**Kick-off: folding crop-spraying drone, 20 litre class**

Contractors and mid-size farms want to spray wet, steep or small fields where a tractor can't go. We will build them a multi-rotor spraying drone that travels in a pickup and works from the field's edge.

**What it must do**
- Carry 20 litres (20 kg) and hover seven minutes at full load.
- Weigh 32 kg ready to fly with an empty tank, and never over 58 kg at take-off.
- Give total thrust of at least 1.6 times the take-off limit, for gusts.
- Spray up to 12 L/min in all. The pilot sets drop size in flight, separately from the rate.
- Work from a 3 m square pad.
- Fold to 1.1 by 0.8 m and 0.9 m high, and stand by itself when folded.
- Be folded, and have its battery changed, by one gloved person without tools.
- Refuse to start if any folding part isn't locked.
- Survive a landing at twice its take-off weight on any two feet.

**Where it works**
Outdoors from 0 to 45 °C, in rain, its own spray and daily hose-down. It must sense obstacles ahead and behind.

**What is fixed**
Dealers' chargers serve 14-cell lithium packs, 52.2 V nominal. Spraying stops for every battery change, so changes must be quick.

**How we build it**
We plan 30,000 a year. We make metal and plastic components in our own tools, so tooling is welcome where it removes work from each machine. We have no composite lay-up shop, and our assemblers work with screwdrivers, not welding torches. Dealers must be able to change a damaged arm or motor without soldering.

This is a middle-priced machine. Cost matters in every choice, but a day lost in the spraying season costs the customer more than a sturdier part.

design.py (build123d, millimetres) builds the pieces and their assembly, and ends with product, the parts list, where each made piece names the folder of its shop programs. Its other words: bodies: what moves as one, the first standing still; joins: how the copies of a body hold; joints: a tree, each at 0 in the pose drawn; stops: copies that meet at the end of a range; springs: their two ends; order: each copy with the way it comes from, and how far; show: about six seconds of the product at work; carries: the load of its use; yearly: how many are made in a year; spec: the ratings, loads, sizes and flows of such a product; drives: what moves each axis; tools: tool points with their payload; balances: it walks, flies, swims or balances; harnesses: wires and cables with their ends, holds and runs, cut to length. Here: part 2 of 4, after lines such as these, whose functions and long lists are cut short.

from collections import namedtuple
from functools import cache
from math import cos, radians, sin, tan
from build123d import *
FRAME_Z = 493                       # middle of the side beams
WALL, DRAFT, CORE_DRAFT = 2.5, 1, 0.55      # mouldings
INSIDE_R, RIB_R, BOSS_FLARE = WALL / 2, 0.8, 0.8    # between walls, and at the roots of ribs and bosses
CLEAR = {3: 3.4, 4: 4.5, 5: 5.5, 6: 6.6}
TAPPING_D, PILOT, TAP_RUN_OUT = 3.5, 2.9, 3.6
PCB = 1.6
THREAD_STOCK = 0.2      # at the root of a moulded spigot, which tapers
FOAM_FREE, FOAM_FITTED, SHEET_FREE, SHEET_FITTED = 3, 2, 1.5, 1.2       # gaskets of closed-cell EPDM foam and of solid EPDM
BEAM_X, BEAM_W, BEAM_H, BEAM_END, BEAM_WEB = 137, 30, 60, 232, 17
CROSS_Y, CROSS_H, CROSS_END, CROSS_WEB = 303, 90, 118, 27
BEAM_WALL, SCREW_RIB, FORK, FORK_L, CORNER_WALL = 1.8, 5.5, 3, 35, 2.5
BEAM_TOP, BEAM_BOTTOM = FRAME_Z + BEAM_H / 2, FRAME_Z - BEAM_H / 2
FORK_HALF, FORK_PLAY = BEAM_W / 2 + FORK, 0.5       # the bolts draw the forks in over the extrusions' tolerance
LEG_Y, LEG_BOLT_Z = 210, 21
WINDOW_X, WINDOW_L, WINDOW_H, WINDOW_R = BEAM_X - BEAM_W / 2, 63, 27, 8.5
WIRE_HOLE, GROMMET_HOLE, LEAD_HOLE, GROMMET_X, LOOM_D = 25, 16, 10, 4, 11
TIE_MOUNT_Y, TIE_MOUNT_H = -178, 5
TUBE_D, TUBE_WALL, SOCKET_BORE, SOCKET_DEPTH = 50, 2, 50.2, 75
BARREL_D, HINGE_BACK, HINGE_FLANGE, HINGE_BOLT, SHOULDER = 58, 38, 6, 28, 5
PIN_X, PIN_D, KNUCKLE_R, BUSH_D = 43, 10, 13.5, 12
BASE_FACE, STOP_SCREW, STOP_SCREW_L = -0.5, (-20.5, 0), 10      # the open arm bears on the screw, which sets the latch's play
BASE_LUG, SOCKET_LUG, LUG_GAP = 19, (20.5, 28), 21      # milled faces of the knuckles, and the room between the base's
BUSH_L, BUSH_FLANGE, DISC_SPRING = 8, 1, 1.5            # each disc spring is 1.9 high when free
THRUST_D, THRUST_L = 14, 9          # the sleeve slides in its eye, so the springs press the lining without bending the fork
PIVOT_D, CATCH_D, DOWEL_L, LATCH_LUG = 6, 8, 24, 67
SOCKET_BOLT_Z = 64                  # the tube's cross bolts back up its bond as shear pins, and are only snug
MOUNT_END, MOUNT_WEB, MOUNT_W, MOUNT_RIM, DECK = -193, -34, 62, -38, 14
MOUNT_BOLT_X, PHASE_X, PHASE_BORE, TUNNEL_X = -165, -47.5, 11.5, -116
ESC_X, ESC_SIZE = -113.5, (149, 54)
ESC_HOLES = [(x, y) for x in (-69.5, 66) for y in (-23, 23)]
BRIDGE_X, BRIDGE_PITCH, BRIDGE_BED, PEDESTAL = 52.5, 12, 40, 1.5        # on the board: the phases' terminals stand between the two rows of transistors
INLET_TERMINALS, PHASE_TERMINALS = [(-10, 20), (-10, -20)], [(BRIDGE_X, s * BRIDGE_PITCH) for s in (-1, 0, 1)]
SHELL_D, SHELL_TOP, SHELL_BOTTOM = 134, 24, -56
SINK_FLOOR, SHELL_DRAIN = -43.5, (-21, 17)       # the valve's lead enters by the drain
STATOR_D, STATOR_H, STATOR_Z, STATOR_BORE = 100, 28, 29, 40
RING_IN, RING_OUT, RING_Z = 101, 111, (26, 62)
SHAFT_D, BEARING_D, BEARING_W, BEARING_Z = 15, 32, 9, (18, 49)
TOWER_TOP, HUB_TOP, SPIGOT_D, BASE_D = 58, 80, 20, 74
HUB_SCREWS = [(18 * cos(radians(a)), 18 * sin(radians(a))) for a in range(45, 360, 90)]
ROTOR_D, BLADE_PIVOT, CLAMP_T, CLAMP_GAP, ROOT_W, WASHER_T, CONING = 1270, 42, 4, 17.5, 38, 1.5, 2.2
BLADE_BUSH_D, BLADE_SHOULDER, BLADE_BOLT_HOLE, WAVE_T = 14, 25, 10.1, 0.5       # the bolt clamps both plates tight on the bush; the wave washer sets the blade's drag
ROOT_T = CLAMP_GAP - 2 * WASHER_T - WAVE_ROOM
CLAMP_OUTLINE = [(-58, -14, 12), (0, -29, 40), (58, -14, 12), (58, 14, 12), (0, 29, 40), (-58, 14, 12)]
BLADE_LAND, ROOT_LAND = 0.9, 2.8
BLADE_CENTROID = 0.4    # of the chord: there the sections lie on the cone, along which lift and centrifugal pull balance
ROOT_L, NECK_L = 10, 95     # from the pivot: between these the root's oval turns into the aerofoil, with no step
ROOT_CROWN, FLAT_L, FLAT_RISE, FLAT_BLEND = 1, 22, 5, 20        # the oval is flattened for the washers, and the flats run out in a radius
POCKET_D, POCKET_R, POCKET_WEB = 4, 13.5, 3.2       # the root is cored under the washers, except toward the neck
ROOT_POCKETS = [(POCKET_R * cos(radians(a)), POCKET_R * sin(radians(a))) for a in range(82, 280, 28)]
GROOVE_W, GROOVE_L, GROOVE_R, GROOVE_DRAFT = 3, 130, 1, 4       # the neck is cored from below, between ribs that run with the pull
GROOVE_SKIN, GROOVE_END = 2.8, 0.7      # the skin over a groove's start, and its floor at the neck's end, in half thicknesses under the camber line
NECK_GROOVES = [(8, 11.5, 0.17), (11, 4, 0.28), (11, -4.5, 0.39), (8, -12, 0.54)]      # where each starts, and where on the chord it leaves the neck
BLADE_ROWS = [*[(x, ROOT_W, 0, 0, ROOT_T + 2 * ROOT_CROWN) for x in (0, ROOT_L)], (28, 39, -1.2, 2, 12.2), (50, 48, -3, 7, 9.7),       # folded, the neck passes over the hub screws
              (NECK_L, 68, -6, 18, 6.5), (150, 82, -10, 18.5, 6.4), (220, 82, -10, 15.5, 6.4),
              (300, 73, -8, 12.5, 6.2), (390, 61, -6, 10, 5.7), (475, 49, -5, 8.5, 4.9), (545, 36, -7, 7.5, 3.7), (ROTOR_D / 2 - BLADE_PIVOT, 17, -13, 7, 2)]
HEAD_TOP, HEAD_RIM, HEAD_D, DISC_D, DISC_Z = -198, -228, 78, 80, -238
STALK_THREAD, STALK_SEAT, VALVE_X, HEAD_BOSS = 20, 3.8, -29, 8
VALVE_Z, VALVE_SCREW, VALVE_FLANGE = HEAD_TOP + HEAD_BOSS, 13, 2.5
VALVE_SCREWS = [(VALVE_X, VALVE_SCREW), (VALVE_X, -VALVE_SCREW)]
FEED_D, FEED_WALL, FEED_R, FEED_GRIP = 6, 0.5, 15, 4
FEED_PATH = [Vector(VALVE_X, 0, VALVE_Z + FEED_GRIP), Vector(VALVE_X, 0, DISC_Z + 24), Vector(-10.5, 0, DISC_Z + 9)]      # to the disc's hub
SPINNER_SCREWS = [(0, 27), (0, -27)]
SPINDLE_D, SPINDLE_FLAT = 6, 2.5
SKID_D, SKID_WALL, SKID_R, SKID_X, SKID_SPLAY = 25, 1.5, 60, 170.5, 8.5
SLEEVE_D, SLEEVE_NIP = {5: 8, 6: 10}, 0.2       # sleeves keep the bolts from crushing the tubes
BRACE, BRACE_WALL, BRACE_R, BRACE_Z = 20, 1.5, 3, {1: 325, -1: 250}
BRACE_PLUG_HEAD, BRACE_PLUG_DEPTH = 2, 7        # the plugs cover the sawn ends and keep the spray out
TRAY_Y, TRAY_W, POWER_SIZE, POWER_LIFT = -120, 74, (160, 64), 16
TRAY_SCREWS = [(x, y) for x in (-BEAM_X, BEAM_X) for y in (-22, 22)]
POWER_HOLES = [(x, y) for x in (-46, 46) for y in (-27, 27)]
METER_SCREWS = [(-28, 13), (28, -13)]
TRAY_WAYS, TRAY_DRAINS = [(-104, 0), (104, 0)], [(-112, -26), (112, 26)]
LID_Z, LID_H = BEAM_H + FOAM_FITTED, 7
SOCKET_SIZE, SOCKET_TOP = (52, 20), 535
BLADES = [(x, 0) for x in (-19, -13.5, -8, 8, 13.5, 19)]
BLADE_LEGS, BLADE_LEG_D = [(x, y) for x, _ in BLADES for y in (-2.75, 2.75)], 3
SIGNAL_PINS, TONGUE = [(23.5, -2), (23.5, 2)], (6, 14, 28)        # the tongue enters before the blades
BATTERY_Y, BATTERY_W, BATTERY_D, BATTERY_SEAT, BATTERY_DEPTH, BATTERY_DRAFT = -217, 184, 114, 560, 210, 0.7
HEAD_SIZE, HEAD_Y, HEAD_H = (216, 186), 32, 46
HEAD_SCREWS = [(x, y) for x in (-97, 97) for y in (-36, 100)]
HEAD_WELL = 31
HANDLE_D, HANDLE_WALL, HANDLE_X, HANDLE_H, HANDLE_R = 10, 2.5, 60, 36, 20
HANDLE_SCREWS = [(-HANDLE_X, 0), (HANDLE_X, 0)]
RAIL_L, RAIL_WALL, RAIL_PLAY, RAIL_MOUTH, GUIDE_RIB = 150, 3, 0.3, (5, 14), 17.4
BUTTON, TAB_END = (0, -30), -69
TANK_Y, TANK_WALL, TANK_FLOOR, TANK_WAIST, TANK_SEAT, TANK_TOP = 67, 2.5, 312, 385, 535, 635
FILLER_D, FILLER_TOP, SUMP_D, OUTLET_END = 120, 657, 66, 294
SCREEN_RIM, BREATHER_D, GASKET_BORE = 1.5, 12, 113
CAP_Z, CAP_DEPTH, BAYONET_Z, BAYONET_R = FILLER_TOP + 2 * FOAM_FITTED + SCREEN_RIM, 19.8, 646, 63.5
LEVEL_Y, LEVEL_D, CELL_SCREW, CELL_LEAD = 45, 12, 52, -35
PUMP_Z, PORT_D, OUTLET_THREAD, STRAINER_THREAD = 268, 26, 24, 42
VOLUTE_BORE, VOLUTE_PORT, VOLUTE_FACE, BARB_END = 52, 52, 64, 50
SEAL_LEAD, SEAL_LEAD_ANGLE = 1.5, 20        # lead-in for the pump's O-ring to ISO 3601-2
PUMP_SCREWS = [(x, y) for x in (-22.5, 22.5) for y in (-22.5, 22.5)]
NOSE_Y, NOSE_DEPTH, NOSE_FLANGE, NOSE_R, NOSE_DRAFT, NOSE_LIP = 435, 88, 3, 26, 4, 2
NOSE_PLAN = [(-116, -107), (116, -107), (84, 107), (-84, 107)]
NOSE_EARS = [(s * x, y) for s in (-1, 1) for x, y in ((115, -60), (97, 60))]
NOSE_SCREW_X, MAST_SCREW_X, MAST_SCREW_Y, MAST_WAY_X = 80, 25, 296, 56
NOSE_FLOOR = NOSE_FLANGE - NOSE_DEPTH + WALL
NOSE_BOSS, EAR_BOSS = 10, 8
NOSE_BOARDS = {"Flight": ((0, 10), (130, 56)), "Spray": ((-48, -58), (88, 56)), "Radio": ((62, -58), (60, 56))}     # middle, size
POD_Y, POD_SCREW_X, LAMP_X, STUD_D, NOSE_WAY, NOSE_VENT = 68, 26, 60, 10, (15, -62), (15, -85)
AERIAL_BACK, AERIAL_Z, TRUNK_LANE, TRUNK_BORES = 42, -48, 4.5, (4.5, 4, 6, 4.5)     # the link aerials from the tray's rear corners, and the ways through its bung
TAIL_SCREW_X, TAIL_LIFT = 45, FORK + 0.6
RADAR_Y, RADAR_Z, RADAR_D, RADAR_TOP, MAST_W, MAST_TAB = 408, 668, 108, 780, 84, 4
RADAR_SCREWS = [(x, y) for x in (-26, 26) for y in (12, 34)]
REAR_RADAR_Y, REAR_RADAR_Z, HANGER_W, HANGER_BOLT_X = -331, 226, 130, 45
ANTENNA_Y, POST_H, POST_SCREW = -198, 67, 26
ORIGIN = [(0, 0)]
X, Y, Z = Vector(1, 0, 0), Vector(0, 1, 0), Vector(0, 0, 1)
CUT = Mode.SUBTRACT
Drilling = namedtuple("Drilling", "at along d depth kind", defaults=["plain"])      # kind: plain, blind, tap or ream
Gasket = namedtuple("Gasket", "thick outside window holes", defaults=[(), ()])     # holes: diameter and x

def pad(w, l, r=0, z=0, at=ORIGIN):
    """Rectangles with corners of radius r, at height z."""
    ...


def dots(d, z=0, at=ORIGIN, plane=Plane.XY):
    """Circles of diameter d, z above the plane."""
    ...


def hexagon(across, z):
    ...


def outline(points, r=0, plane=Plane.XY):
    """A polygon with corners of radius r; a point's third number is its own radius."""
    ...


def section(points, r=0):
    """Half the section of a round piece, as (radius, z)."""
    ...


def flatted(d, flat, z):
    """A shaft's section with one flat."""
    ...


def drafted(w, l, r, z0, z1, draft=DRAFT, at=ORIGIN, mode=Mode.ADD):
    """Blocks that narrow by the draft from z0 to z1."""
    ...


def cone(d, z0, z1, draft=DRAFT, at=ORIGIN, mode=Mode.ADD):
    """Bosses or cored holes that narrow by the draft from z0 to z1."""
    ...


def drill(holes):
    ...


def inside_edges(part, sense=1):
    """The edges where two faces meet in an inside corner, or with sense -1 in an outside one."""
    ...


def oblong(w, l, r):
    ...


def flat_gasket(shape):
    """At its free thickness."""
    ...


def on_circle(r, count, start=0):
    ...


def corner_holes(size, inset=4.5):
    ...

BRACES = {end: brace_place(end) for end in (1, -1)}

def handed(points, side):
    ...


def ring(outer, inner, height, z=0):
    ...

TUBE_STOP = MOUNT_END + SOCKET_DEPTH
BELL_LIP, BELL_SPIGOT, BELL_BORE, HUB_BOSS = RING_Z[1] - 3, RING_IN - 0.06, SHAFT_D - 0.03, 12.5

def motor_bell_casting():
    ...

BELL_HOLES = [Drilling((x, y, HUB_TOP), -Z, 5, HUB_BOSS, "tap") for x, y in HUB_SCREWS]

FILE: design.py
def make_motor_bell():
    with BuildPart() as bell:
        add(motor_bell_casting())
        add(ring(RING_OUT + 4, BELL_SPIGOT, -5, RING_Z[1]), mode=CUT)
        add(ring(RING_OUT + 4, RING_OUT, 8, RING_Z[1]), mode=CUT)
        extrude(dots(BELL_BORE, TOWER_TOP), HUB_TOP - TOWER_TOP, mode=CUT)
        drill(BELL_HOLES)
    return bell.part


SHAFT_END, SHAFT_TOP, SHAFT_TAP = BEARING_Z[0] + 0.3, HUB_TOP + 3.5, 14


def make_motor_shaft():
    """The head takes the lift and centres the clamp."""
    r, head = SHAFT_D / 2, SPIGOT_D / 2
    with BuildPart() as shaft:
        revolve(section([(3, SHAFT_END), (r - 0.5, SHAFT_END), (r, SHAFT_END + 0.5), (r, HUB_TOP), (head, HUB_TOP), (head, SHAFT_TOP), (0, SHAFT_TOP),
                         (0, SHAFT_END + SHAFT_TAP + 4.5), (2.5, SHAFT_END + SHAFT_TAP + 3), (2.5, SHAFT_END + SHAFT_TAP), (3, SHAFT_END + SHAFT_TAP)]), Axis.Z)
    return shaft.part


CLAMP_HOLES = [(SPIGOT_D + 0.15, ORIGIN), (CLEAR[5], HUB_SCREWS), (BLADE_BOLT_HOLE, [(BLADE_PIVOT, 0), (-BLADE_PIVOT, 0)])]


def make_clamp_plate():
    with BuildPart() as plate:
        extrude(outline(CLAMP_OUTLINE), CLAMP_T)
        for d, spots in CLAMP_HOLES:
            extrude(dots(d, 0, spots), CLAMP_T, mode=CUT)
    return plate.part


def blade_point(row, hand, along, up=0):
    """A point of a blade section: along the chord from the leading edge (0 to 1), and up from the camber line."""
    x, chord, middle, pitch, _ = row
    camber = lambda u: chord * 0.14 * min(pitch / 10, 1) * u * (1 - u)
    ahead, rise, a = chord * (0.5 - along), up + camber(along), radians(pitch)
    above = chord * (BLADE_CENTROID - along) * sin(a) + (rise - camber(BLADE_CENTROID)) * cos(a)
    return Vector(x, hand * (middle + ahead * cos(a) - rise * sin(a)), x * tan(radians(CONING)) + above)


def half_thickness(row, u):
    """The aerofoil is thickest at a quarter of the chord, where the lift acts, so that lift hardly twists the blade."""
    aerofoil = BLADE_LAND / 2 + (row[4] - BLADE_LAND) * 1.54 * u ** 0.5 * (1 - u) ** 1.5
    oval = ROOT_LAND / 2 + (row[4] - ROOT_LAND) / 2 * (1 - (2 * u - 1) ** 4) ** 0.5
    share = min(max(NECK_L - row[0], 0) / (NECK_L - ROOT_L), 1) ** 4
    return share * oval + (1 - share) * aerofoil


def blade_section(row, hand):
    stations = [0, 0.05, 0.15, 0.3, 0.5, 0.7, 0.85, 0.95, 1]
    upper, lower = ([blade_point(row, hand, u, side * half_thickness(row, u)) for u in stations] for side in (1, -1))
    return Face(Wire([Edge.make_spline(upper, parameters=stations), Edge.make_line(upper[-1], lower[-1]),
                      Edge.make_spline(lower, parameters=stations), Edge.make_line(lower[0], upper[0])]))


def neck_groove(hand, x, y, along):
    """Its floor runs out in the underside just past the neck."""
    row = next(row for row in BLADE_ROWS if row[0] == NECK_L)
    start, end = Vector(x, hand * y, ROOT_T / 2 - GROOVE_SKIN), blade_point(row, hand, along, -GROOVE_END * half_thickness(row, along))
    way = (end - start).normalized()
    with BuildPart() as groove:
        with BuildSketch(Plane(start, way, way.cross(way.cross(Z)))):
            SlotCenterPoint((GROOVE_L / 2, 0), (0, 0), GROOVE_W)
        extrude(amount=ROOT_T, taper=-GROOVE_DRAFT)
        fillet(groove.faces().sort_by(Axis.Z)[-1].edges(), GROOVE_R)
    return groove.part


def rotor_blade(hand):
    """hand 1 lifts when it turns anticlockwise, seen from above."""
    sections = [blade_section(row, hand) for row in BLADE_ROWS]
    flat = [(-ROOT_W, 0, 0), (FLAT_L, 0, FLAT_BLEND), (FLAT_L + ROOT_W, FLAT_RISE, 0), (-ROOT_W, FLAT_RISE, 0)]
    with BuildPart() as blade:
        loft(sections)
        revolve(sections[0].split(Plane.ZX), Axis.Z, 180)
        for side in (1, -1):
            extrude(section([(x, side * (ROOT_T / 2 + z), r) for x, z, r in flat]), ROOT_W, both=True, mode=CUT)
            cone(POCKET_D, side * ROOT_T / 2, side * POCKET_WEB / 2, 2, ROOT_POCKETS, CUT)
        add([neck_groove(hand, *groove) for groove in NECK_GROOVES], mode=CUT)
        extrude(dots(BLADE_BUSH_D + 0.2), ROOT_T, both=True, mode=CUT)
    return blade.part


def make_ccw_blade():
    return rotor_blade(1)


def make_cw_blade():
    return rotor_blade(-1)


# ---------------------------------------------------------------- spray system

def stalk_moulding(stock=THREAD_STOCK):
    """Hollow for the motor's leads; the spigot is M20 x 1.5."""
    r, top, roof = HEAD_D / 2, SHELL_BOTTOM, HEAD_TOP - WALL
    with BuildPart() as stalk:
        revolve(section([(7, top + 14), (STALK_THREAD / 2 + stock / 8, top + 14), (STALK_THREAD / 2 + stock, top), (14, top), (18, top - 40, 100), (19.5, HEAD_TOP, 1),
                         (r, HEAD_TOP, 3), (r + 0.6, HEAD_RIM), (r + 0.6 - WALL, HEAD_RIM), (r - WALL, roof, 1), (17, roof), (15.5, top - 40, 100),
                         (11.7, top - WALL), (7.3, top - WALL)]), Axis.Z)
        cone(8, HEAD_TOP, HEAD_TOP + HEAD_BOSS + 2, at=SPINNER_SCREWS)
        cone(15, HEAD_TOP - 1, VALVE_Z, at=[(VALVE_X, 0)])
        cone(7.6, HEAD_TOP - 1, VALVE_Z, at=VALVE_SCREWS)
        drafted(19, 2.2, 0, roof, roof - 22, CORE_DRAFT, [(VALVE_X + 0.5, s * (FEED_D / 2 + 1.3)) for s in (1, -1)])      # these ribs aim the feed pipe
        cone(PILOT, roof, roof + 10.5, CORE_DRAFT, SPINNER_SCREWS, CUT)
        cone(PILOT, VALVE_Z, HEAD_TOP, CORE_DRAFT, VALVE_SCREWS, CUT)
        cone(STUD_D + 0.4, VALVE_Z, HEAD_TOP, CORE_DRAFT, [(VALVE_X, 0)], CUT)
        extrude(dots(FEED_D + 0.2, roof, [(VALVE_X, 0)]), WALL, mode=CUT)
    return stalk.part


def make_atomizer_stalk():
    return stalk_moulding(0)


def make_feed_pipe():
    with BuildPart() as pipe:
        with BuildLine() as path:
            FilletPolyline(*FEED_PATH, radius=FEED_R)
        with BuildSketch(Plane(FEED_PATH[0])):
            Circle(FEED_D / 2)
            Circle(FEED_D / 2 - FEED_WALL, mode=CUT)
        sweep(path=path.line)
    return pipe.part


def make_atomizer_disc():
    with BuildPart() as disc:
        extrude(dots(DISC_D, DISC_Z), 2)
        cone(11, DISC_Z + 2, DISC_Z + 15)
        with BuildSketch(Plane.XY.offset(DISC_Z + 2)):
            with PolarLocations(27.5, 24):
                Rectangle(24, 1.2)
        extrude(amount=2.8)
        revolve(section([(14.4, DISC_Z + 2), (16, DISC_Z + 2), (15.9, DISC_Z + 7), (14.5, DISC_Z + 7)]), Axis.Z)      # a weir that shares the liquid among the vanes
        loft([flatted(SPINDLE_D + 2 * play, SPINDLE_FLAT + play, DISC_Z + z) for play, z in ((0.02, 2.5), (0.14, 15))], ruled=True, mode=CUT)
        extrude(dots(CLEAR[3], DISC_Z), 3, mode=CUT)
    return disc.part


def filler_lugs(inset):
    """The bayonet's lugs; their round ends draw the cap down on its gasket."""
    with BuildPart() as lugs:
        for plane in (Plane.XZ, Plane.YZ):
            with BuildSketch(plane):
                with Locations((0, BAYONET_Z + 4)):
                    SlotOverall(38 - 2 * inset, 8 - 2 * inset)
            extrude(amount=BAYONET_R + 1, both=True)
        extrude(dots(2 * (BAYONET_R - inset), TANK_TOP), 30, mode=Mode.INTERSECT)
    return lugs.part


def tank_form(inset):
    """The tank's skin, or its inside: a funnel, a waist in the frame and shoulders on the load cells."""
    slant = inset * 1.1
    rows = [(TANK_FLOOR + inset, 85 - 0.77 * inset, 75 - 0.57 * inset), (TANK_WAIST, 116 - slant, 145 - slant), (TANK_SEAT + 30, 118 - inset, 147 - inset)]
    with BuildPart() as shoulders:
        extrude(pad(304 - 2 * inset, 310 - 2 * inset, 48 - inset, TANK_SEAT + inset), TANK_TOP - TANK_SEAT - 2 * inset, taper=3)
        fillet(shoulders.edges().group_by(Axis.Z)[-1], 30 - inset)
        fillet(shoulders.edges().group_by(Axis.Z)[0], 7 - inset)
    with BuildPart() as form:
        loft([pad(2 * x, 2 * y, 0, z) for z, x, y in rows], ruled=True)
        fillet([e for e in form.edges() if e.center().Z < TANK_SEAT], 40 - inset)
        add(shoulders.part)
        extrude(Rot(0, 0, 45) * dots(FILLER_D - 2 * inset, TANK_TOP - 10), FILLER_TOP - TANK_TOP + 10)
        extrude(dots(SUMP_D - 2 * inset, OUTLET_END + inset), 30)
        fillet([edge for face in form.faces().filter_by(Axis.Z) for wire in face.inner_wires() for edge in wire.edges()], 2.5 + inset)
        add(filler_lugs(inset))
        fillet([edge for face in form.faces().filter_by(GeomType.CYLINDER) for wire in face.inner_wires() for edge in wire.edges()], 0.5 + inset)
    return form.part


TANK_HOLES = [Drilling((0, 0, OUTLET_END), Z, 25, TANK_WALL + 1), Drilling((0, LEVEL_Y, TANK_FLOOR), Z, LEVEL_D, TANK_WALL + 1)]


def make_tank():
    with BuildPart() as tank:
        add(tank_form(0))
        add(tank_form(TANK_WALL), mode=CUT)
        drill(TANK_HOLES)
    return tank.part


def ribbed_cap(bore, depth, ribs):
    """z = 0 is its ceiling."""
    with BuildPart() as cap:
        cone(bore + 7, -depth, 3)
        fillet(cap.edges().group_by(Axis.Z)[-1], 2)
        cone(5, -depth, 0, 2, on_circle(bore / 2 + 3, ribs))
        cone(bore, 0, -depth, -CORE_DRAFT, mode=CUT)
    return cap.part


def cap_sectors(profile, width):
    """Four pieces of a ring, which narrow downward."""
    with BuildPart() as sectors:
        for size in ((width, 2 * FILLER_D), (2 * FILLER_D, width)):
            drafted(*size, 0, 4, -CAP_DEPTH - 1, 3)
        revolve(section(profile), Axis.Z, mode=Mode.INTERSECT)
    return sectors.solids()


def cap_windows():
    """The mould reaches the cap's lugs through its roof, outside the gasket."""
    r, lug = FILLER_D / 2, BAYONET_Z - CAP_Z
    return cap_sectors([(r + 0.6, lug), (BAYONET_R + 1, lug), (BAYONET_R + 1.2, 3), (r - 0.3, 3)], 32)


def make_tank_cap():
    r, lug, rib = FILLER_D / 2, BAYONET_Z - CAP_Z, GASKET_BORE / 2 + 0.6
    with BuildPart() as cap:
        add(ribbed_cap(2 * BAYONET_R + 1.6, CAP_DEPTH, 24))
        add(cap_sectors([(r + 0.8, -CAP_DEPTH), (BAYONET_R + 2, -CAP_DEPTH), (BAYONET_R + 2, lug), (r + 0.7, lug)], 30))
        revolve(section([(rib - 1.5, 0), (rib, 0), (rib, -1.6, 0.4), (rib - 1.4, -1.6)]), Axis.Z)      # the gasket is stretched over this rib
        cone(4, 0, -CAP_DEPTH, at=on_circle(BAYONET_R, 4, 21))      # stops of the bayonet
        add(cap_windows(), mode=CUT)
        extrude(dots(BREATHER_D), 3, mode=CUT)
    return cap.part


STRAINER_CAP_DEPTH, STRAINER_CAP_THREAD = 14, 11.6


def strainer_cap_moulding():
    return ribbed_cap(STRAINER_THREAD - 1.6, STRAINER_CAP_DEPTH, 12)


def make_strainer_cap():
    with BuildPart() as cap:
        add(strainer_cap_moulding())
        extrude(dots(STRAINER_THREAD, -STRAINER_CAP_DEPTH), STRAINER_CAP_THREAD, mode=CUT)
    return cap.part


TEE_SEAT, TEE_TOP, TEE_BOTTOM, TEE_PORT = OUTLET_END - PUMP_Z - 2, 43, -34, (24, 39.5)
PORT_THREAD = 8
TEE_HOLES = [Drilling((s * TEE_PORT[1], 0, 0), -X * s, PORT_D, PORT_THREAD, "tap") for s in (1, -1)]


# The threads of tee, volutes, strainer cap and stalks are cut after moulding
def tee_cores():
    """The tee's bores, each with the way it is drawn; y is up in the aircraft."""
    upper = [(0, TEE_TOP), (9, TEE_TOP), (8.75, TEE_SEAT - 3), (0, TEE_SEAT - 3)]
    lower = [(0, TEE_BOTTOM), (18.2, TEE_BOTTOM), (17.6, TEE_SEAT - 3), (0, TEE_SEAT - 3)]
    port = [(12, 0), (12, 8.85), (TEE_PORT[0], 9), (TEE_PORT[0], PORT_D / 2 - 0.75), (TEE_PORT[1], PORT_D / 2 - 0.57), (TEE_PORT[1], 0)]
    return [(outline(port), Axis.X, "+X"), (outline(handed(port, -1)), Axis.X, "-X"), (outline(upper), Axis.Y, "+Y"), (outline(lower), Axis.Y, "-Y")]


def tee_moulding(stock=THREAD_STOCK):
    """Its spigot passes through the floor of the tank's sump."""
    body, spigot = STRAINER_THREAD / 2, OUTLET_THREAD / 2
    with BuildPart() as tee:
        revolve(outline([(0, TEE_BOTTOM), (body - 1, TEE_BOTTOM), (body - 1, TEE_BOTTOM + 3), (body, TEE_BOTTOM + 4), (body, TEE_SEAT), (spigot + stock, TEE_SEAT),
                         (spigot + stock / 8, TEE_TOP - 1), (spigot - 1, TEE_TOP), (0, TEE_TOP)]), Axis.Y)
        port = [(TEE_PORT[1], 0), (TEE_PORT[1], PORT_D / 2 + 3), (TEE_PORT[0] - 1, PORT_D / 2 + 3), (TEE_PORT[0] - 3, 11.5)]
        revolve(outline(port + handed(port, -1)[::-1]), Axis.X)
        for bore, axis, _ in tee_cores():
            revolve(bore, axis, mode=CUT)
    return tee.part


def make_outlet_tee():
    with BuildPart() as tee:
        add(tee_moulding(0))
        drill(TEE_HOLES)
    return tee.part


VOLUTE_TIP, VOLUTE_FRONT = TEE_PORT[0] + 2, TEE_PORT[1] + 2.5


def volute_core():
    with BuildPart() as core:
        revolve(section([(22, VOLUTE_PORT), (22, VOLUTE_PORT + 3.1), (BARB_END, VOLUTE_PORT + 3.4), (BARB_END, VOLUTE_PORT)]), Axis((0, 0, VOLUTE_PORT), X))
    return core.part


def volute_moulding(stock=THREAD_STOCK):
    """The thread's start is timed, so that the barb points aft as the gasket seats; the hose keeps it from turning."""
    r, start, front, thread = VOLUTE_BORE / 2, VOLUTE_TIP, VOLUTE_FRONT, TEE_PORT[1] - PORT_THREAD
    mouth = [(r, VOLUTE_FACE - SEAL_LEAD, 1), (r + SEAL_LEAD * tan(radians(SEAL_LEAD_ANGLE)), VOLUTE_FACE, 0.2), (r + 1, VOLUTE_FACE), (0, VOLUTE_FACE + 1)]
    with BuildPart() as volute:
        revolve(section([(0, start), (PORT_D / 2 - 1.1, start), (PORT_D / 2 - 1, thread), (PORT_D / 2 + stock / 8, thread + 1), (PORT_D / 2 + stock, front),
                         (r + 2.8, front, 3), (r + 3, VOLUTE_PORT), (r + 2.8, VOLUTE_FACE), (0, VOLUTE_FACE)]), Axis.Z)
        cone(9.6, VOLUTE_PORT, VOLUTE_FACE, at=PUMP_SCREWS)
        revolve(section([(20, VOLUTE_PORT), *[(x, VOLUTE_PORT + h) for x, h in ((20, 4.7), (42, 4.7), (42.3, 5.3), (BARB_END, 4.4))], (BARB_END, VOLUTE_PORT)]),
                Axis((0, 0, VOLUTE_PORT), X))       # barb for 12 x 8 hose
        revolve(section([(0, start), (9.3, start), (9.6, front + 3), (r - 0.2, front + 3, 1), (r, VOLUTE_FACE - 6), *mouth]), Axis.Z, mode=CUT)
        add(volute_core(), mode=CUT)
        cone(PILOT, VOLUTE_FACE, VOLUTE_PORT, CORE_DRAFT, PUMP_SCREWS, CUT)
    return volute.part


def make_pump_volute():
    return volute_moulding(0)


IMPELLER_D, IMPELLER_BACK, SPINDLE_END = 44, 56.5, 49


def make_impeller():
    with BuildPart() as impeller:
        extrude(dots(IMPELLER_D, IMPELLER_BACK), -2)
        cone(10.5, IMPELLER_BACK - 2, SPINDLE_END - 2)
        with BuildPart(mode=Mode.PRIVATE) as vane:
            drafted(13.6, 1.8, 0.6, IMPELLER_BACK - 2, 46, at=[(13.3, 5)])
        with PolarLocations(0, 6):
            add(vane.part)
        fillet(inside_edges(impeller), 1)
        loft([flatted(SPINDLE_D + 2 * play, SPINDLE_FLAT + play, z) for play, z in ((0.02, SPINDLE_END), (0.1, IMPELLER_BACK))], ruled=True, mode=CUT)
        extrude(dots(CLEAR[3], SPINDLE_END), -2, mode=CUT)
    return impeller.part


# ---------------------------------------------------------------- power tray and battery

TRAY_L, TRAY_WALL = 2 * BEAM_X + BEAM_W, TRAY_W / 2 - 2


@cache
def power_tray_casting():
    """The middle cross member; z = 0 lies under the beams."""
    with BuildPart() as tray:
        drafted(TRAY_L, TRAY_W, 6, -3, 0, 2)
        loft([pad(2 * (WINDOW_X - FOAM_FITTED) + more, thick, 0, z, [(0, TRAY_WALL)]) for more, thick, z in ((0.6, 3.4, 0), (-0.6, 1.8, BEAM_H))], ruled=True)
        mirror(about=Plane.XZ)
        cone(8, 0, POWER_LIFT, 2, POWER_HOLES)
        cone(16, 0, -3, 5, TRAY_WAYS, CUT)
        cone(CLEAR[4] + 0.4, 0, -3, 3, TRAY_SCREWS + METER_SCREWS + TRAY_DRAINS, CUT)
    return tray.part


POWER_TRAY_HOLES = [Drilling((x, y, POWER_LIFT), -Z, 3, 8, "tap") for x, y in POWER_HOLES]


def make_power_tray():
    with BuildPart() as tray:
        add(power_tray_casting())
        drill(POWER_TRAY_HOLES)
    return tray.part


def make_power_lid():
    """Its ribs keep it flat on the gasket, and its four pads set the squeeze."""
    inner = 2 * WINDOW_X - 6
    with BuildPart() as room:
        drafted(inner, TRAY_W - 8, 6, 0, LID_H - WALL, 20)
    with BuildPart() as lid:
        drafted(TRAY_L, TRAY_W, 6, 0, WALL, 2)
        drafted(inner + 3.5, TRAY_W - 4.5, 8, WALL, LID_H, 20)
        add(room.part, mode=CUT)
        drafted(inner - 4, 2.4, 0, LID_H - WALL, -3, 2, [(0, -24), (0, 24)])
        cone(9, 0, -FOAM_FITTED, 3, TRAY_SCREWS)
        drafted(SOCKET_SIZE[0] + 1.2, SOCKET_SIZE[1] + 1.2, 3, LID_H - WALL, LID_H, 2, mode=CUT)
        cone(CLEAR[4] + 0.5, -FOAM_FITTED, WALL, 3, TRAY_SCREWS, CUT)
    return lid.part


LID_GASKET = Gasket(FOAM_FREE, oblong(2 * WINDOW_X + 16, TRAY_W, 2), oblong(2 * WINDOW_X - 6, TRAY_W - 8, 6))
SOCKET_COLLAR = Gasket(SHEET_FREE, oblong(SOCKET_SIZE[0] + 16, SOCKET_SIZE[1] + 16, 6), oblong(SOCKET_SIZE[0] - 0.8, SOCKET_SIZE[1] - 0.8, 2.6))


def make_lid_gasket():
    return flat_gasket(LID_GASKET)


def make_socket_collar():
    return flat_gasket(SOCKET_COLLAR)


def make_battery_rail():
    """y is up and z points at the battery. Slot and flanges follow the case's draft, and flare at the top."""
    slope, (flare, mouth) = tan(radians(BATTERY_DRAFT)), RAIL_MOUTH
    half, reach = GUIDE_RIB / 2 + RAIL_PLAY / 2, BEAM_X - FORK_HALF - BATTERY_W / 2 - RAIL_PLAY
    steps = [(-flare, 0.1), (mouth * slope, -mouth), (RAIL_L * slope, -RAIL_L)]
    inner, outer = ([(half + wall - closer, y) for closer, y in steps] for wall in (0, RAIL_WALL))
    with BuildPart() as rail:
        extrude(outline(outer + handed(outer, -1)[::-1]), 30, taper=CORE_DRAFT)
        slot = [(inner[0][0], 2), *inner, (inner[-1][0], -RAIL_L - 2)]
        loft([outline([(s * (x + wider), y) for s in (1, -1) for x, y in slot[::s]], 0, Plane.XY.offset(z)) for wider, z in ((0, RAIL_WALL), (0.3, 31))], ruled=True, mode=CUT)
        extrude(outline([*[(y, reach + closer) for closer, y in steps], (-RAIL_L, 31), (0.1, 31)], 0, Plane.YZ), 20, both=True, mode=CUT)
        flanks = rail.faces().filter_by(lambda face: face.normal_at().X * face.center().X < -1)
        chamfer([face.edges().sort_by(Axis.Z)[-1] for face in flanks], 1)       # clears the fillets beside the case's guide rib
        extrude(dots(SLEEVE_D[6] + 0.1, 0, [(0, FRAME_Z - BATTERY_SEAT + t * LEG_BOLT_Z) for t in (-1, 1)]), RAIL_WALL, mode=CUT)
    return rail.part

def battery_form(inset, top):
    """The case with its two guide ribs and three stiffening panels; z = 0 rests on the rails."""
    bottom, edge = inset - BATTERY_DEPTH, INSIDE_R + WALL - inset
    with BuildPart() as ribs:
        drafted(BATTERY_W + 20 - 2 * inset, GUIDE_RIB - 2 * inset, 5 - inset, top, bottom + 20, BATTERY_DRAFT, [(0, -LEG_Y - BATTERY_Y)])
        drafted(38 - 2 * inset, 30 - 2 * inset, 6 - inset, top, bottom + 20, BATTERY_DRAFT, [(x, 15 - BATTERY_D / 2) for x in (-50, 0, 50)])
        fillet(ribs.edges().group_by(Axis.Z)[0], edge)
    with BuildPart() as form:
        drafted(BATTERY_W - 2 * inset, BATTERY_D - 4 - 2 * inset, 14 - inset, top, bottom, BATTERY_DRAFT, [(0, 2)])
        fillet(form.edges().group_by(Axis.Z)[0], edge)
        add(ribs.part)
        fillet(inside_edges(form), INSIDE_R + inset / 2)
    return form.part


def make_battery_case():
    with BuildPart() as case:
        extrude(pad(*HEAD_SIZE, 16, 0, [(0, HEAD_Y)]), 3)
        extrude(pad(50, 20, 4, 0, [(0, TAB_END + 10)]), 3)       # tab under the latch's bolt
        fillet(inside_edges(case), INSIDE_R)
        add(battery_form(0, 0))
        fillet(inside_edges(case), INSIDE_R)
        add(battery_form(WALL, 3), mode=CUT)
        extrude(pad(SOCKET_SIZE[0] + 7, SOCKET_SIZE[1] + 7, 3, 0, [(0, TRAY_Y - BATTERY_Y)]), 3, mode=CUT)
        cone(13, 3, HEAD_WELL + WALL, at=HEAD_SCREWS)
        chamfer(inside_edges(case), BOSS_FLARE)
        cone(8.8, -INSIDE_R, HEAD_WELL, at=HEAD_SCREWS, mode=CUT)
        extrude(dots(TAPPING_D + 0.4, HEAD_WELL, HEAD_SCREWS), WALL, mode=CUT)
    return case.part


def lid_form(inset):
    with BuildPart() as form:
        extrude(pad(HEAD_SIZE[0] - 2 * inset, HEAD_SIZE[1] - 2 * inset, 16 - inset, 0, [(0, HEAD_Y)]), HEAD_H - inset, taper=3)
        fillet(form.edges().group_by(Axis.Z)[-1], 10 - inset)
    return form.part


def make_battery_lid():
    with BuildPart() as room:
        add(lid_form(WALL))
        cone(7.6, HEAD_H, HEAD_WELL + WALL - 3, at=HEAD_SCREWS, mode=CUT)
        drafted(HEAD_SIZE[0], 1.7, 0, HEAD_H, HEAD_H - 12, at=[(0, -11), (0, 11)], mode=CUT)     # ribs beside the handle's washers
    with BuildPart() as lid:
        add(lid_form(0))
        add(room.part, mode=CUT)
        cone(PILOT, HEAD_WELL + WALL - 3, HEAD_H - WALL, CORE_DRAFT, HEAD_SCREWS, CUT)
        extrude(dots(CLEAR[6], HEAD_H, HANDLE_SCREWS), -WALL, mode=CUT)
        extrude(dots(GROMMET_HOLE, HEAD_H, [BUTTON]), -WALL, mode=CUT)
    return lid.part


HANDLE_PATH = [Vector(-HANDLE_X, 0, 0), Vector(-HANDLE_X, 0, HANDLE_H), Vector(HANDLE_X, 0, HANDLE_H), Vector(HANDLE_X, 0, 0)]
HANDLE_TAP = 14


def make_battery_handle():
    with BuildPart() as handle:
        with BuildLine() as path:
            FilletPolyline(*HANDLE_PATH, radius=HANDLE_R)
        with BuildSketch(Plane(HANDLE_PATH[0])):
            Circle(HANDLE_D / 2)
            Circle(HANDLE_D / 2 - HANDLE_WALL, mode=CUT)
        sweep(path=path.line)
        extrude(dots(6, 0, HANDLE_SCREWS), HANDLE_TAP, mode=CUT)
    return handle.part


# ---------------------------------------------------------------- nose, tail and brackets

NOSE_BOSSES = [(x + dx, y + dy) for (x, y), size in NOSE_BOARDS.values() for dx, dy in corner_holes(size)]
POD_SCREWS = [(-POD_SCREW_X, POD_Y), (POD_SCREW_X, POD_Y)]
LAMPS = [(LAMP_X, POD_Y), (-LAMP_X, POD_Y)]
NOSE_SCREWS = [(s * NOSE_SCREW_X, CROSS_Y - NOSE_Y) for s in (-1, 1)]
MAST_SCREWS = [(s * MAST_SCREW_X, MAST_SCREW_Y - NOSE_Y) for s in (-1, 1)]


def nose_rim(more):
    """The corners of the nose's plan, moved out by so much."""
    (back, rear), (front, ahead) = NOSE_PLAN[1:3]
    slope = (back - front) / (ahead - rear)
    out = more * (1 + slope ** 2) ** 0.5
    right = [(back + out + more * slope, rear - more, NOSE_R + more), (front + out - more * slope, ahead + more, NOSE_R + more)]
    return right + handed(right, -1)[::-1]


def on_nose_wall(first, second, along, z):
    """A place on the tray's wall between two corners of its plan: z points outward and x down."""
    start, way = Vector(*NOSE_PLAN[first], NOSE_FLANGE), (Vector(NOSE_PLAN[second]) - Vector(NOSE_PLAN[first])).normalized()
    out = way.cross(Z) * (1 if way.cross(Z).dot(start) > 0 else -1)
    down = -Z - out * tan(radians(NOSE_DRAFT))
    return Plane(start + way * along + down * (NOSE_FLANGE - z), down, out - Z * tan(radians(NOSE_DRAFT)))


TRUNK_WAY = on_nose_wall(1, 0, NOSE_PLAN[1][0] - MAST_WAY_X, -CROSS_H / 2)
AERIALS = [on_nose_wall(*corners, AERIAL_BACK, AERIAL_Z) for corners in ((1, 2), (0, 3))]


@cache
def nose_tray_moulding():
    """z = 0 lies on the front cross member."""
    plan = outline(NOSE_PLAN, NOSE_R, Plane.XY.offset(-NOSE_FLANGE))
    with BuildPart() as hull:
        extrude(plan, NOSE_DEPTH, taper=NOSE_DRAFT)
        fillet(hull.edges().group_by(Axis.Z)[-1], 10)
        mirror(about=Plane.XY, mode=Mode.REPLACE)
        solid = hull.part
        offset(amount=-WALL, openings=hull.faces().sort_by(Axis.Z)[-1])
    with BuildPart() as tray:
        extrude(pad(184, 50, 6, 0, [(0, CROSS_Y - NOSE_Y + 11)]), NOSE_FLANGE)
        for x, y in NOSE_EARS[2:]:
            extrude(pad(2 * x + 11, 11, 5, 0, [(0, y)]), NOSE_FLANGE)
        extrude(outline(nose_rim(NOSE_LIP)), NOSE_FLANGE)
        add(solid)
        fillet(inside_edges(tray), INSIDE_R)
        drafted(2.4, 30, 0, 1, -50, CORE_DRAFT, [(x, CROSS_Y + BEAM_W / 2 + 15.1 - NOSE_Y) for x in (-74, 0, 74)])      # ribs that bear on the cross member
        fillet(inside_edges(tray), RIB_R)
        cone(7.5, 0, -EAR_BOSS, at=NOSE_EARS)
        cone(7, NOSE_FLANGE, NOSE_FLANGE + FOAM_FITTED, at=NOSE_EARS)       # they set the gasket's squeeze
        add(solid - hull.part, mode=CUT)
        cone(7.5, NOSE_FLOOR - 1, NOSE_FLOOR + NOSE_BOSS, at=NOSE_BOSSES)
        chamfer(inside_edges(tray).filter_by_position(Axis.Z, -NOSE_DEPTH, -EAR_BOSS), BOSS_FLARE)
        extrude(dots(PILOT, NOSE_FLOOR, NOSE_BOSSES), NOSE_BOSS, mode=CUT)
        extrude(dots(PILOT, -EAR_BOSS, NOSE_EARS), EAR_BOSS + NOSE_FLANGE + FOAM_FITTED, mode=CUT)
        extrude(dots(CLEAR[4], 0, NOSE_SCREWS + MAST_SCREWS), NOSE_FLANGE, mode=CUT)
        extrude(dots(14, 0, [(MAST_WAY_X, CROSS_Y - 3 - NOSE_Y)]), NOSE_FLANGE, mode=CUT)
        for d, spots in ((CLEAR[4], POD_SCREWS), (STUD_D + 0.4, LAMPS), (GROMMET_HOLE, [(0, POD_Y), NOSE_WAY]), (3, [NOSE_VENT])):
            extrude(dots(d, NOSE_FLOOR, spots), -WALL, mode=CUT)
    return tray.part


NOSE_TRAY_HOLES = [Drilling(wall.origin + wall.z_dir * 0.2, -wall.z_dir, d, WALL + 0.4) for wall, d in ((TRUNK_WAY, WIRE_HOLE), *[(aerial, STUD_D + 0.2) for aerial in AERIALS])]


def make_nose_tray():
    with BuildPart() as tray:
        add(nose_tray_moulding())
        drill(NOSE_TRAY_HOLES)
    return tray.part


def make_nose_cover():
    with BuildPart() as dome:
        extrude(outline(NOSE_PLAN, NOSE_R), 40, taper=14)
        extrude(dots(1800, -150, [(-70, 36 - 900)], Plane.YZ), 300, mode=Mode.INTERSECT)
        fillet(dome.faces().sort_by(Axis.Z)[-1].edges(), 12)
        solid = dome.part
        offset(amount=-WALL, openings=dome.faces().sort_by(Axis.Z)[0])
    with BuildPart() as cover:
        extrude(outline(nose_rim(NOSE_LIP)), WALL)
        for x, y in NOSE_EARS[2:]:
            extrude(pad(2 * x + 11, 11, 5, 0, [(0, y)]), WALL)
        add(solid, mode=CUT)
        add(dome.part)
        extrude(dots(TAPPING_D + 0.6, 0, NOSE_EARS), WALL, mode=CUT)
    return cover.part


NOSE_GASKET = Gasket(FOAM_FREE, nose_rim(NOSE_LIP), nose_rim(-WALL))
POD_GASKET = Gasket(SHEET_FREE, oblong(2 * LAMP_X + 24, 26, 5), holes=[(GROMMET_HOLE, 0), *[(CLEAR[4], x) for x, _ in POD_SCREWS], *[(STUD_D, x) for x, _ in LAMPS]])


def make_nose_gasket():
    return flat_gasket(NOSE_GASKET)


def make_pod_gasket():
    return flat_gasket(POD_GASKET)


TAIL_SCREWS = [(-TAIL_SCREW_X, 0), (TAIL_SCREW_X, 0)]


def make_tail_cover():
    """Its rim clears the forks; the two screw wells reach down to the cross member."""
    with BuildPart() as cover:
        extrude(pad(244, CROSS_H, 16), 22, taper=12)
        fillet(cover.edges().group_by(Axis.Z)[-1], 9)
        offset(amount=-WALL, openings=cover.faces().sort_by(Axis.Z)[0])
        cone(15.4, 21, -TAIL_LIFT, 1.5, TAIL_SCREWS)
        cone(11, 22, WALL - TAIL_LIFT, 1.5, TAIL_SCREWS, CUT)
        fillet(cover.edges().filter_by(lambda edge: edge.is_closed), INSIDE_R)
        extrude(dots(TAPPING_D + 0.6, -TAIL_LIFT, TAIL_SCREWS), WALL, mode=CUT)
        extrude(pad(50, 4, 1.9, 22, [(0, y) for y in range(-20, 21, 10)]), -WALL, mode=CUT)       # drain slots
    return cover.part


MAST_FOOT = BEAM_TOP + NOSE_FLANGE


def mast_profile():
    """Hollow strut that leans over the nose, as (y, z) from its foot screws."""
    y, z = RADAR_Y - MAST_SCREW_Y, RADAR_Z - MAST_FOOT
    with BuildSketch() as profile:
        add(outline([(-7, 0), (24, 0), (24, 46, 12), (y + 2, z - 3, 2), (y + 42, z - 3), (y + 42, z), (y - 46, z), (7, 56, 20), (7, MAST_TAB), (-7, MAST_TAB)], 1))
        add(outline([(9, 3), (22, 3), (22, 47, 14), (y - 1.5, z - 3), (y - 45.5, z - 3), (9, 55.5, 18)], 1), mode=CUT)
    return profile.sketch


MAST_HOLES = [*[Drilling((s * MAST_SCREW_X, 0, 0), Z, CLEAR[4], MAST_TAB) for s in (-1, 1)],
              *[Drilling((x, RADAR_Y - MAST_SCREW_Y + y, RADAR_Z - MAST_FOOT), -Z, CLEAR[4], 3) for x, y in RADAR_SCREWS]]


def make_radar_mast():
    with BuildPart() as mast:
        extrude(Plane.YZ * mast_profile(), MAST_W / 2, both=True)
        drill(MAST_HOLES)
    return mast.part


HANGER_AT = Vector(0, REAR_RADAR_Y, REAR_RADAR_Z)


def hanger_profile():
    """Angle between the rear brace and the radar's top, as (y, z)."""
    brace = BRACES[-1][0]

    def on_face(out, z):
        spot = brace.from_local_coords((0, 0, BRACE / 2 + out)) - HANGER_AT
        return spot.Y + (z - spot.Z) * brace.y_dir.Y / brace.y_dir.Z, z

    return outline([(-16, 0), (*on_face(0, 0), 3), on_face(0, 40), on_face(3, 40), (*on_face(3, 3), 2), (-16, 3)], 0.8)


HANGER_HOLES = [*[Drilling(BRACES[-1][0].from_local_coords((s * HANGER_BOLT_X, 0, BRACE / 2)) - HANGER_AT, BRACES[-1][0].z_dir, CLEAR[5], 3) for s in (-1, 1)],
                *[Drilling((s * HANGER_BOLT_X, 0, 0), Z, CLEAR[4], 3) for s in (-1, 1)]]


def make_radar_hanger():
    with BuildPart() as hanger:
        extrude(Plane.YZ * hanger_profile(), HANGER_W / 2, both=True)
        drill(HANGER_HOLES)
    return hanger.part


def make_antenna_post():
    with BuildPart() as post:
        extrude(pad(BEAM_W - 1, 2 * POST_SCREW + 12, 5), 3)
        drafted(28, 40, 11, 3, POST_H, 1.5)
        drafted(28 - 2 * WALL, 40 - 2 * WALL, 11 - WALL, 0, POST_H - WALL, 1.5, mode=CUT)
        drafted(3.4, 2, 0, POST_H - WALL, POST_H - WALL - 7, at=[(x, y) for x in (-9.8, 9.8) for y in (-3.4, 3.4)])      # ribs that keep the antenna's nut from turning
        extrude(dots(STUD_D + 0.4, POST_H), -WALL, mode=CUT)
        extrude(dots(CLEAR[4], 0, [(0, -POST_SCREW), (0, POST_SCREW)]), 3, mode=CUT)
    return post.part


def circuit_board(size, holes, d):
    with BuildPart() as board:
        extrude(pad(*size, 2), PCB)
        extrude(dots(d, 0, holes), PCB, mode=CUT)
    return board.part


def make_esc_board():
    with BuildPart() as board:
        add(circuit_board(ESC_SIZE, ESC_HOLES, 3.2))
        extrude(dots(4.3, 0, INLET_TERMINALS + PHASE_TERMINALS), PCB, mode=CUT)
    return board.part


def make_power_board():
    with BuildPart() as board:
        add(circuit_board(POWER_SIZE, POWER_HOLES, 3.2))
        extrude(dots(BLADE_LEG_D, 0, BLADE_LEGS), PCB, mode=CUT)
    return board.part


def nose_board(name):
    size = NOSE_BOARDS[name][1]
    return circuit_board(size, corner_holes(size), 3.7)


def make_flight_board():
    return nose_board("Flight")


def make_spray_board():
    return nose_board("Spray")


def make_radio_board():
    return nose_board("Radio")


# ---------------------------------------------------------------- bought parts

@cache
def cap_screw(d, length):
    """ISO 4762."""
    head, key = {3: (5.5, 2.5), 4: (7, 3), 5: (8.5, 4), 6: (10, 5)}[d]
    with BuildPart() as screw:
        revolve(section([(0, -length), (d / 2 - 0.4, -length), (d / 2, 0.4 - length), (d / 2, 0), (head / 2, 0), (head / 2, 0.9 * d), (0.45 * head, d), (0, d)]), Axis.Z)
        extrude(hexagon(key, d), -0.55 * d, mode=CUT)
    return screw.part


@cache
def tapping_screw(length):
    with BuildPart() as screw:
        revolve(section([(0, -length), (0.35, -length), (TAPPING_D / 2, 2.8 - length), (TAPPING_D / 2, 0), (3.3, 0), (3.3, 1.7), (2.2, 2.9), (0, 2.9)]), Axis.Z)
        for size in ((3.4, 0.8), (0.8, 3.4)):
            extrude(pad(*size, 0, 2.9), -1.5, mode=CUT)
    return screw.part


@cache
def lock_nut(d):
    """ISO 7040."""
    across, body, height = {4: (7, 3.2, 5), 5: (8, 4.7, 6.2), 6: (10, 5.2, 7), 8: (13, 6.8, 9.2)}[d]
    with BuildPart() as nut:
        extrude(hexagon(across, 0), body)
        cone(0.94 * across, body, height, 20)
        extrude(dots(d), height, mode=CUT)
    return nut.part


@cache
def thin_nut(d):
    """ISO 4035."""
    with BuildPart() as nut:
        extrude(hexagon({10: 16, 20: 30, 24: 36}[d], 0), d / 2)
        extrude(dots(d), d / 2, mode=CUT)
    return nut.part


def dowel(d, length):
    with BuildPart() as pin:
        extrude(dots(d), length)
        chamfer(pin.edges().filter_by(GeomType.CIRCLE), min(0.6, length / 15))
    return pin.part


THRUST_Y = BASE_LUG + BUSH_FLANGE
PIN_HEAD = THRUST_Y + THRUST_L + 2 * DISC_SPRING
PIN_SHOULDER = PIN_HEAD + SOCKET_LUG[1]     # the nut seats on the shoulder, which sets the springs


def shoulder_screw(length):
    """ISO 7379, 10 mm with M8."""
    with BuildPart() as pin:
        extrude(dots(16), 7)
        extrude(dots(PIN_D - 0.03), -length)
        extrude(dots(8, -length), -13)
        extrude(hexagon(5, 7), -4, mode=CUT)
    return pin.part


def make_flanged_bush():
    with BuildPart() as bush:
        add(ring(BUSH_D, PIN_D + 0.04, -BUSH_L, BASE_LUG))
        add(ring(18, PIN_D + 0.04, BUSH_FLANGE, BASE_LUG))
    return bush.part


def spring_pin(d):
    """ISO 8750: 0.3 larger than its hole when free, and drawn a little into it."""
    with BuildPart() as pin:
        add(dowel(d + 0.09, DOWEL_L))
        extrude(dots(0.6 * d), DOWEL_L, mode=CUT)
    return pin.part


def make_stop_screw():
    """ISO 4026 M8."""
    with BuildPart() as screw:
        revolve(section([(0, -STOP_SCREW_L), (3.4, -STOP_SCREW_L), (4, 0.6 - STOP_SCREW_L), (4, 0), (0, 0)]), Axis.Z)
        extrude(hexagon(4, 0), -3.9, mode=CUT)
    return screw.part


WASHER = {5: (15, 5.3, 1.2), 6: (18, 6.4, 1.6)}     # ISO 7093
PIVOT_WASHER = (16, 8.4, 1.6)                       # ISO 7089
LIMITER_FLANGE = 1


def sleeve(d, length):
    return ring(SLEEVE_D[d], WASHER[d][1], length)


def make_guide_limiter():
    with BuildPart() as limiter:
        add(sleeve(6, RAIL_WALL))
        add(ring(14, WASHER[6][1], LIMITER_FLANGE, RAIL_WALL))
    return limiter.part


def arm_tube(reach, twist):
    """Rolled carbon tube, drilled for the cross bolts of either side; z = 0 is the hinge's face."""
    with BuildPart() as tube:
        add(ring(TUBE_D, TUBE_D - 2 * TUBE_WALL, reach + TUBE_STOP - SHOULDER, SHOULDER))
        for z, angle in ((reach + MOUNT_BOLT_X, 0), (SOCKET_BOLT_Z, 90 - twist), (SOCKET_BOLT_Z, 90 + twist)):
            extrude(dots(CLEAR[5], plane=Plane((0, 0, z), z_dir=X.rotate(Axis.Z, angle))), TUBE_D, both=True, mode=CUT)
    return tube.part


def make_stator():
    with BuildPart() as stator:
        with BuildSketch(Plane.XY.offset(STATOR_Z)):
            Circle(STATOR_D / 2)
            Circle(STATOR_BORE / 2, mode=CUT)
            with PolarLocations(STATOR_D / 2, 36):
                Rectangle(5, 2, mode=CUT)
            with PolarLocations(28, 10):
                Circle(4.5, mode=CUT)
        extrude(amount=STATOR_H)
        with BuildSketch(Plane.XY.offset(STATOR_Z - 4)):        # coils
            with PolarLocations(41, 36, 5):
                Rectangle(12, 5.4)
        extrude(amount=STATOR_H + 8)
    return stator.part


def make_magnet_ring():
    with BuildPart() as rotor:
        add(ring(RING_OUT, RING_IN, RING_Z[1] - RING_Z[0], RING_Z[0]))
        with BuildSketch(Plane.XY.offset(RING_Z[0])):       # gaps between the 42 magnets
            with PolarLocations(RING_IN / 2, 42):
                Rectangle(5, 1.2)
        extrude(amount=STATOR_H + 3, mode=CUT)
    return rotor.part


def make_thermal_pad():
    with BuildPart() as filler:
        extrude(pad(BRIDGE_BED, BRIDGE_BED - 3, 2), MOUNT_RIM - PCB - SINK_FLOOR - PEDESTAL)
    return filler.part


SPINNER_FACE = HEAD_TOP - WALL
SPINNER_TOP = SPINNER_FACE + 55


def make_atomizer_motor():
    with BuildPart() as case:
        extrude(dots(31, SPINNER_FACE), SPINNER_TOP - SPINNER_FACE)
        extrude(outline([(-19, 0, 16), (-6, -32, 5), (6, -32, 5), (19, 0, 16), (6, 32, 5), (-6, 32, 5)], 0, Plane.XY.offset(SPINNER_FACE)), -3)
        extrude(dots(22, SPINNER_FACE), -18)
        extrude(dots(TAPPING_D + 0.4, SPINNER_FACE, SPINNER_SCREWS), -3, mode=CUT)
        extrude(dots(SPINDLE_D + 0.1, SPINNER_FACE + 30), -50, mode=CUT)
    return case.part


def make_atomizer_shaft():
    with BuildPart() as shaft:
        extrude(flatted(SPINDLE_D, SPINDLE_FLAT, DISC_Z + 2.5), 14)
        extrude(dots(SPINDLE_D, DISC_Z + 16.5), SPINNER_FACE + 13.4 - DISC_Z)
        extrude(dots(3, DISC_Z + 2.5), 8, mode=CUT)
    return shaft.part


VALVE_H = 56


def make_spray_valve():
    outlet = FEED_D / 2 - 0.02
    with BuildPart() as valve:
        extrude(pad(10, 2 * VALVE_SCREW + 9, 4), VALVE_FLANGE)
        extrude(pad(10, 10, 2, 16, [(-11, 0)]), 18)
        revolve(section([(0, -7.5), (STUD_D / 2, -7.5), (STUD_D / 2, 0), (8.5, 0), (8.5, 40, 2), (4.2, 40), (4.2, VALVE_H), (0, VALVE_H)]), Axis.Z)
        revolve(section([(0, -7.5), (outlet, -7.5), (outlet, FEED_GRIP), (2.5, FEED_GRIP), (2.5, VALVE_H), (0, VALVE_H)]), Axis.Z, mode=CUT)
        extrude(dots(TAPPING_D + 0.4, 0, [(0, y) for _, y in VALVE_SCREWS]), VALVE_FLANGE, mode=CUT)
    return valve.part


PUMP_END = 118      # passes between the beams when the tank is lifted out


def make_pump_drive():
    r = VOLUTE_BORE / 2 - 0.1
    with BuildPart() as case:
        revolve(section([(3.05, 58), (r, 58), (r, 59.6), (24.4, 59.6), (24.4, 62.4), (r, 62.4), (r, VOLUTE_FACE), (27, VOLUTE_FACE),
                         *[p for z in range(86, 108, 6) for p in ((27, z), (24, z), (24, z + 3), (27, z + 3))], (27, PUMP_END, 5), (0, PUMP_END), (0, 100), (3.05, 100)]), Axis.Z)
        with BuildSketch(Plane.XY.offset(VOLUTE_FACE)):
            RectangleRounded(58, 58, 6)
            Circle(20, mode=CUT)
        extrude(amount=3)
        extrude(dots(TAPPING_D + 0.4, VOLUTE_FACE, PUMP_SCREWS), 3, mode=CUT)
    return case.part


def make_pump_rotor():
    with BuildPart() as rotor:
        extrude(flatted(SPINDLE_D, SPINDLE_FLAT, IMPELLER_BACK), SPINDLE_END - IMPELLER_BACK)
        extrude(dots(SPINDLE_D, IMPELLER_BACK), 99.9 - IMPELLER_BACK)
        extrude(dots(3, SPINDLE_END), 8, mode=CUT)
    return rotor.part


def make_pump_seal():
    with BuildPart() as seal:
        Torus(25.25, 1)
    return seal.part


def make_strainer():
    """The liquid leaves through the mesh all round, between the two collars."""
    height = TEE_SEAT - 3 - TEE_BOTTOM + 1.8
    with BuildPart() as mesh:
        revolve(section([(13, 0), (17, 0), (17, 4), (14, 4), (14, height - 4), (17, height - 4), (17, height), (13, height)]), Axis.Z)
        with BuildSketch(Plane.XY.offset(6)):
            with PolarLocations(13.5, 12):
                Rectangle(4, 5)
        extrude(amount=44, mode=CUT)
    return mesh.part


def make_filler_screen():
    with BuildPart() as basket:
        revolve(section([(0, -60), (45, -60), (56.9, -4), (56.9, 0), (59.5, 0), (59.5, SCREEN_RIM), (55.9, SCREEN_RIM), (55.9, -4), (44, -59), (0, -59)]), Axis.Z)
        extrude(pad(4, 56, 0, -60, [(x, 0) for x in range(-28, 29, 7)]), 1, mode=CUT)
    return basket.part


def make_breather():
    r = BREATHER_D / 2
    with BuildPart() as plug:
        revolve(section([(3.5, -3), (r - 0.5, -3), (r + 1, 0), (r + 0.3, 0), (r + 0.3, 3), (10, 3), (10, 11, 2), (0, 11), (0, 9), (3.5, 9)]), Axis.Z)
        for size in ((24, 4), (4, 24)):
            extrude(pad(*size, 0, 5), 3, mode=CUT)
    return plug.part


def make_skid_plug():
    r = SKID_D / 2 - SKID_WALL + 0.3
    with BuildPart() as plug:
        revolve(section([(0, 2), (SKID_D / 2, 2, 1.5), (SKID_D / 2, 0), (r, 0), (r, -5), (r - 1, -6), (r - 2, -6), (r - 2, 0), (0, 0)]), Axis.Z)
    return plug.part


def make_brace_plug():
    bore = BRACE - 2 * BRACE_WALL + 0.4
    with BuildPart() as plug:
        drafted(BRACE + 1, BRACE + 1, BRACE_R + 0.5, 0, BRACE_PLUG_HEAD, 20)
        extrude(pad(bore, bore, BRACE_R - BRACE_WALL + 0.2), -BRACE_PLUG_DEPTH)
        chamfer(plug.edges().group_by(Axis.Z)[0], 0.8)
        extrude(pad(bore - 4, bore - 4), -BRACE_PLUG_DEPTH, mode=CUT)
    return plug.part


def make_tie_mount():
    with BuildPart() as part:
        extrude(pad(25, 25, 3), 1.5)
        extrude(pad(6, 12), TIE_MOUNT_H)
        extrude(pad(6, 6, z=1.5), 2, mode=CUT)
    return part.part


def grommet(wall, bore, hole=GROMMET_HOLE):
    """z = 0 is the top of the wall."""
    r = hole / 2
    with BuildPart() as rubber:
        revolve(section([(bore / 2, 1.5), (r + 2, 1.5, 1), (r + 2, 0), (r, 0), (r, -wall), (r + 0.8, -wall), (r - 0.5, -wall - 1.5), (bore / 2, -wall - 1.5)]), Axis.Z)
    return rubber.part


def make_lead_liner():
    return ring(LEAD_HOLE + 0.4, LEAD_HOLE - 2, -14.5, -0.1)


def make_window_trim():
    """z = 0 is the beam's inner face."""
    around = lambda more, z: pad(WINDOW_L + 2 * more, WINDOW_H + 2 * more, WINDOW_R + more, z)
    with BuildPart() as trim:
        extrude(around(0, 0), BEAM_WALL)
        for z in (-0.6, BEAM_WALL):
            extrude(around(1.5, z), 0.6)
        extrude(around(-0.6, -1), BEAM_WALL + 2, mode=CUT)
    return trim.part


def make_tube_bung():
    with BuildPart() as bung:
        revolve(section([(LOOM_D / 2, -2), (20.5, -2), (21.8, 0), (21.3, 0), (21.2, 3), (22.6, 3), (22.6, 5), (LOOM_D / 2, 5)]), Axis.Z)
    return bung.part


def make_nose_bung():
    with BuildPart() as bung:
        add(grommet(WALL, 0, WIRE_HOLE + 0.4))
        for d, spot in zip(TRUNK_BORES, corner_holes((2 * TRUNK_LANE,) * 2, 0)):
            extrude(dots(d, 0, [spot]), 5, both=True, mode=CUT)
    return bung.part


def make_level_sensor():
    """Its bung grips any floor from 2 to 7.5 thick."""
    r = LEVEL_D / 2
    with BuildPart() as sensor:
        revolve(section([(0, -14), (9, -14), (9, 0), (r + 0.4, 0), (r + 0.4, 7.5), (r + 1, 7.5), (r - 1, 11), (r - 1, 18, 4), (0, 18)]), Axis.Z)
    return sensor.part


METER_IN, METER_OUT = (28, -84), (60, -30)      # (x, z) of the barbs' ends


def make_flow_meter():
    with BuildPart() as meter:
        extrude(pad(88, 40, 8), -68)
        for s in (-1, 1):
            extrude(dots(36, 0, [(s * 21, -40)], Plane.XZ), 26, both=True)
            for d, mode in ((8.4, Mode.ADD), (6.4, CUT)):
                extrude(dots(d, METER_IN[1], [(s * METER_IN[0], 0)]), METER_OUT[1] - METER_IN[1], mode=mode)
                extrude(dots(d + 0.2, s * METER_OUT[0], [(0, METER_OUT[1])], Plane.YZ), s * (METER_IN[0] - 4 - METER_OUT[0]), mode=mode)
        extrude(dots(4, 0, METER_SCREWS), -9, mode=CUT)
    return meter.part


def make_load_cell():
    with BuildPart() as cell:
        extrude(pad(26, 2 * CELL_SCREW + 14, 3), 5)
        extrude(pad(26, 84, 3), TANK_SEAT - BEAM_TOP)
        extrude(dots(6, -13, [(y, 6) for y in (-24, -19, 19, 24)], Plane.YZ), 26, mode=CUT)
        extrude(dots(CLEAR[4], 0, [(0, -CELL_SCREW), (0, CELL_SCREW)]), 5, mode=CUT)
    return cell.part


POWER_Z = BEAM_BOTTOM + POWER_LIFT


def make_battery_socket():
    with BuildPart() as socket:
        height = SOCKET_TOP - POWER_Z - PCB
        extrude(pad(*SOCKET_SIZE, 3), height)
        extrude(pad(1.5, 12, 0, height, BLADES), 18)
        extrude(dots(1.5, height, SIGNAL_PINS), 12)
        loft([pad(TONGUE[0] - less, TONGUE[1] - less, 0, height + z) for less, z in ((0, 0), (0, TONGUE[2] - 8), (4.5, TONGUE[2]))], ruled=True)
    return socket.part
